We keep getting asked for a stage micrometer: a clear calibration slide that goes on the microscope in place of the specimen, marked in 0.01 mm for strong objectives and 0.1 mm for weak ones. Teaching labs and inspection rooms need it to work out what an eyepiece reticle division or a camera pixel is worth. Their objectives run from 1x to 40x, lit from below. The eyepieces show a 20 mm circle with a 10 mm reticle in 100 divisions. The scale's own error should stay under 0.5% of whatever the reticle spans, in rooms from 10 to 40 °C.

It has to fit ordinary slide holders: 75 to 76 mm long, 25 to 26 mm wide, 1.0 to 1.2 mm thick, as in ISO 8037-1. A sprung finger pushes one corner with up to 3 N, and the stage moves 20 mm each way lengthwise from the middle. People lose the fine scale on these things, so it must be quick to find, starting with the bare eye. They should be able to pick the slide up without touching the marks, and tell the marked side by look and feel. It gets wiped with water or ethanol. Leave out lettering; that gets added per customer.

Plan on 20,000 a year, and try to keep our cost under 5 dollars each. We're a small optical workshop with no clean room, so anything that needs one is bought in. I'd like that to be a single trip per slide.

# The design

**What each objective needs to see**

The 10 mm reticle covers 10 mm of slide at 1x, 1 mm at 10x and 0.25 mm at 40x. A hundred divisions of 0.1 mm therefore fill it at 1x, and a hundred of 0.01 mm fill it at 10x. That gives two scales of 101 lines, 10 mm and 1 mm long between the centres of their end lines.

The hardest accuracy case is 40x, where 0.5% of 0.25 mm is 0.00125 mm. The largest mechanical load in the brief is the 3 N stage finger on one corner.

**Where the two scales go**

One option is to subdivide the first millimetre of the coarse scale. At 1x, though, a 0.01 mm division is only a tenth of a reticle division, so that millimetre would read as a grey block. The scales have to be separate.

Placing one behind the other across the width also fails. The 1x view is 20 mm across and the flat top is 24.5 mm wide, so the coarse scale can move only 2.25 mm off the centre line before the edge bevel comes into view. That leaves 4.5 mm of flat glass outside the picture, too little for the fine scale and the 6 mm ring that marks it.

I put both on the long centre line, 12.5 mm either side of the middle. One stage knob goes from one to the other. The marks run from 15.6 mm left to 17.5 mm right, inside the 20 mm of travel. With the coarse scale centred at 1x, the view holds nothing else. At least 20 mm of blank glass is left at each end for fingers.

**Finding a scale one millimetre long**

The fine scale is barely a speck to the bare eye, so it needs a marker. A cross would run through the lines. A straight-sided frame, seen in part, doesn't show how far along its side the centre lies. A ring does better, because its curve points to the centre.

The ring has a mean diameter of 6 mm and a line 0.15 mm wide. At a reading distance of 250 mm that line spans 0.15/250 = 0.0006 rad, about 2 minutes of arc, which the eye can pick up. The inside is 5.85 mm across, so with the scale centred the ring stays outside the 5 mm view of a 4x objective and outside every stronger one. Its line is also an easy thing to focus on before looking for the fine marks.

**How wide and long the lines are**

A line should look narrower than one reticle division, which is 0.1 mm at the reticle. A fine line of 0.002 mm appears 0.08 mm wide at 40x. A coarse line of 0.005 mm appears 0.05 mm wide at 10x, the strongest objective that would use that scale. At 0.01 mm it would cover a whole division there.

Both scales use the same proportions: 7 divisions long for a unit line, 15 at each fifth and 23 at each tenth. Each step adds four divisions at both ends, so lines can be counted without numerals. The longest fine line is 0.23 mm, which fits within the 0.5 mm view at 40x.

**Glass for the plate**

Acrylic is light and cheap, but ethanol can craze it and wiping scratches it. It also grows about 70 millionths per degree, or 0.14% over the 20 degrees between a 20 °C reference and a 40 °C room. That uses over a quarter of the error allowance.

Soda-lime glass grows about 8.6 millionths per degree, or 0.017% over the same 20 degrees. Fused quartz would grow less still, but 0.017% is already small and the cost aim doesn't allow for quartz. Clear soda-lime float comes in a stock thickness of 1.1 mm, the middle of the holder's range, with faces that need no polishing.

**Making 202 lines on 20,000 slides**

Ruling with a diamond means 202 strokes a slide, or about four million a year. A workshop marking laser burns a line wider than the 0.01 mm pitch. Ink would not stand repeated ethanol wipes.

I choose a low-reflection chromium film, 0.0001 mm thick, patterned by photolithography. One mask prints the ring and both scales in one exposure on one face. That is the single trip to an outside coater, and the cost per slide doesn't depend on the number of lines.

The pitch comes from the master mask. Etching a little too long or too short moves both edges of a line equally and leaves its centre in place. The mask lines are drawn about 0.0001 mm wider on each side to allow for undercut. Contact exposure works down to about 0.001 mm, so the 0.002 mm lines have some margin.

A cemented cover glass would protect the film, but it adds a part, a joint that meets ethanol and another clean operation. I leave it out to hold the cost down.

**Edges that mark the top and carry the finger**

The blank is scribed and broken from sheet, then ground wet with diamond wheels. This asks for straight sides and no holes. I aim for 75.5 x 25.5 mm, which leaves 0.5 mm either way to the holder's limits.

The top edge gets a 0.5 mm bevel all round and the underside only a 0.1 mm seam to remove the sharp edge. The difference is there to tell eye and fingertip which side carries the marks. It also leaves an upright land 0.5 mm high for the stage jaws. Bevelling both faces by 0.5 mm would leave a land of only 0.1 mm and remove the sign.

The corners have a 0.8 mm radius. It is larger than the bevel, so the top outline still has rounded corners of 0.3 mm.

The finger's 3 N acts diagonally, which is 2.1 N along each side. Even if the slide were a cantilever bent in its own plane, the stress would be 2.1 x 75.5 / (1.1 x 25.5² / 6) = 1.3 MPa. Annealed glass is commonly allowed about 7 MPa under lasting load.

**From sheet to packed slide**

Cut the blank, grind the corners and edges, then bevel the top. Wash it and send it out for coating, patterning and inspection against a traceable scale at 20 °C. The bevelled face takes the film. Pack it end first. Nothing is joined, and the only things bought are the sheet and the coater's work.

**Check against the brief**

- **Slide holder:** met as drawn, at 75.5 x 25.5 x 1.1 mm against 75 to 76 x 25 to 26 x 1.0 to 1.2 mm. The sheet must be ordered within 0.1 mm of its thickness.
- **Objectives from 1x to 40x:** met for scale length. The coarse lines are only a twentieth of a reticle division wide at 1x and may look faint, so that is to be tested. If they don't show, they must be widened, but to less than the 0.01 mm that covers a division at 10x.
- **Error under 0.5%:** to be tested at inspection. I ask the coater for any span on the fine scale to be within 0.001 mm. At 40x that is 0.4%, plus 0.017% for temperature. The coarse scale needs a tolerance too: at 10x, 0.5% is 0.005 mm, temperature included.
- **Stage travel:** met. The furthest mark is 17.5 mm from the middle.
- **Finding the fine scale:** the ring is wide enough for the bare eye; how quickly users find it is to be tested.
- **Holding without touching the marks:** met, with 20 mm clear at the nearer end.
- **Telling the marked side:** to be tested with users. Nothing stops the slide going in face down, and the bevel is the only sign until lettering is added. If users miss it, the blank needs a plainer one, such as a cut corner.
- **3 N finger:** met for stress in the plate. Chipping where the finger touches the corner is to be tested; a larger corner radius is the remedy.
- **Water and ethanol wipes:** to be tested for film wear, since the film is bare. Objectives corrected for a cover glass may also show softer lines at 40x. If either proves a problem, a cover glass over the scales must be added and costed.
- **Cost under 5 dollars and 20,000 a year:** not costed. Stock float, one bevelled face, one mask and no cover glass all serve it. The coater's price and our grinding time per slide have to be worked out before release.

design.py (build123d, millimetres) builds the pieces and their assembly, and ends with product, the parts list, where each made piece names the folder of its shop programs. Its other words: bodies: what moves as one, the first standing still; order: each copy with the way it comes from, and how far; yearly: how many are made in a year; spec: the ratings, loads, sizes and flows of such a product.

FILE: design.py
"""Stage micrometer: a glass slide with a 1 mm scale in 0.01 and a 10 mm scale in 0.1, in chromium on its top face."""
from build123d import *


# Plate: a microscope slide to ISO 8037-1 (75 to 76 by 25 to 26), in the middle of its limits
LENGTH = 75.5
WIDTH = 25.5
THICKNESS = 1.1  # stock float glass
CORNER_R = 0.8
BEVEL = 0.5  # round the top face
SEAM = 0.1  # breaks the underside's edge
LAND_Z = (SEAM + THICKNESS - BEVEL) / 2  # middle of the upright edge, where the stage's jaws bear

# Scales: the fine one in its finder ring on the left, the coarse one on the right
SCALE_X = 12.5  # each side of the middle
DIVISIONS = 100  # so the scales are 1 and 10 long
FINE_PITCH = 0.01
COARSE_PITCH = 0.1
FINE_WIDTH = 0.002  # of a line
COARSE_WIDTH = 0.005  # of a line
UNIT_LINE, FIFTH_LINE, TENTH_LINE = 7, 15, 23  # lengths, in divisions of their scale
RING_D = 6
RING_WIDTH = 0.15
FILM = 0.0001  # low-reflection chromium, optical density 2.8

# Handling
GRAMS = 5.2
WEIGHT = GRAMS * 9.81 / 1000  # N
DRAG = 0.4 * WEIGHT  # N, dry glass on the stage
GRIP = [30, -WIDTH / 2, LAND_Z]  # fingers stay on the blank end, clear of the scales
CORNER = [LENGTH / 2 - CORNER_R / 3, CORNER_R / 3 - WIDTH / 2, LAND_Z]  # under the stage's sprung finger
FINGER_PRELOAD, FINGER_FORCE = 1, 3  # N, at rest and drawn back
FINGER_TRAVEL = 10
SEAT_TRAVEL = 1  # the finger pushes the slide this far, into the fixed corner
SLOT_DEPTH = 60  # of a slide box that takes it end first


def scale_lines(pitch, width):
    """One scale about its middle, with longer lines at each fifth and tenth division."""
    with BuildSketch() as lines:
        for step, length in ((1, UNIT_LINE), (5, FIFTH_LINE), (10, TENTH_LINE)):
            with GridLocations(step * pitch, 0, DIVISIONS // step + 1, 1):
                Rectangle(width, length * pitch)
    return lines.sketch


def marks():
    """The finder ring and both scales, about the middle of the slide."""
    with BuildSketch() as pattern:
        with Locations((-SCALE_X, 0)):
            Circle((RING_D + RING_WIDTH) / 2)
            Circle((RING_D - RING_WIDTH) / 2, mode=Mode.SUBTRACT)
            add(scale_lines(FINE_PITCH, FINE_WIDTH))
        with Locations((SCALE_X, 0)):
            add(scale_lines(COARSE_PITCH, COARSE_WIDTH))
    return pattern.sketch


def make_slide():
    with BuildPart() as slide:
        with BuildSketch():
            RectangleRounded(LENGTH, WIDTH, CORNER_R)
        extrude(amount=THICKNESS)
        # Only the scales' face is bevelled, so eye and fingertip can tell which side is up
        chamfer(slide.faces().sort_by(Axis.Z)[-1].edges(), BEVEL)
        chamfer(slide.faces().sort_by(Axis.Z)[0].edges(), SEAM)
        # Scales and ring: what the etch leaves of the chromium film
        with BuildSketch(Plane.XY.offset(THICKNESS)):
            add(marks())
        extrude(amount=FILM)
    return slide.part


if __name__ == "__main__":
    assembly = Compound(children=[
        Location((0, 0, 0)) * make_slide(),  # Slide-1
    ])


def act(name, mate, by, curve, at=GRIP):
    """A move of the hand, with its force as (mm, N) from rest."""
    return {"act": name, "mate": mate, "from": 0, "to": curve[-1][0], "grip": "Slide-1", "at": at, "by": [by],
            "curve": [[0, 0], *([mm, round(newtons, 3)] for mm, newtons in curve)], "source": "worked"}


product = {
    "name": "Stage micrometer calibration slide, 0.01 and 0.1 mm",
    "yearly": 20000,
    "pieces": {"Slide": {"folder": "slide", "material": "soda-lime glass", "finish": "clear"}},
    "bodies": {"slide": ["Slide-1"]},
    "order": [{"put": ["Slide-1"]}],
    "spec": {
        "size": [LENGTH, WIDTH, THICKNESS],
        "grams": GRAMS,
        "mates": [["Slide-1", "slide"]],
        # No sample touches it: it is only wiped clean
        "wetted": ["Slide-1"],
        "meets": ["water", "ethanol"],
        "range_c": [10, 40],
        "loads": [{"on": "Slide-1", "newtons": FINGER_FORCE, "way": [-1, 1, 0], "at": CORNER}],
        # The slide goes in and out with the finger held open; once it is clamped, the stage's knob moves it
        # The finger belongs to the microscope, so its acts are given at the corner that it bears on
        "acts": [
            act("lift", "bench", "weight", [(0.5, WEIGHT), (50, WEIGHT)]),
            act("open the stage finger", "microscope stage", "the stage finger's spring",
                [(0.5, FINGER_PRELOAD), (FINGER_TRAVEL, FINGER_FORCE)], CORNER),
            act("push into the stage holder", "microscope stage", "friction on the stage", [(0.5, DRAG), (WIDTH, DRAG)]),
            act("seat under the stage finger", "microscope stage", "the stage finger's spring, against the fixed corner",
                [(0.1, DRAG), (SEAT_TRAVEL - 0.1, DRAG), (SEAT_TRAVEL, FINGER_FORCE)], CORNER),
            act("draw out of the stage holder", "microscope stage", "friction on the stage", [(0.5, DRAG), (WIDTH, DRAG)]),
            act("lower into the slide box", "slide slot", "weight", [(0.5, -WEIGHT), (SLOT_DEPTH, -WEIGHT)]),
        ],
    },
}
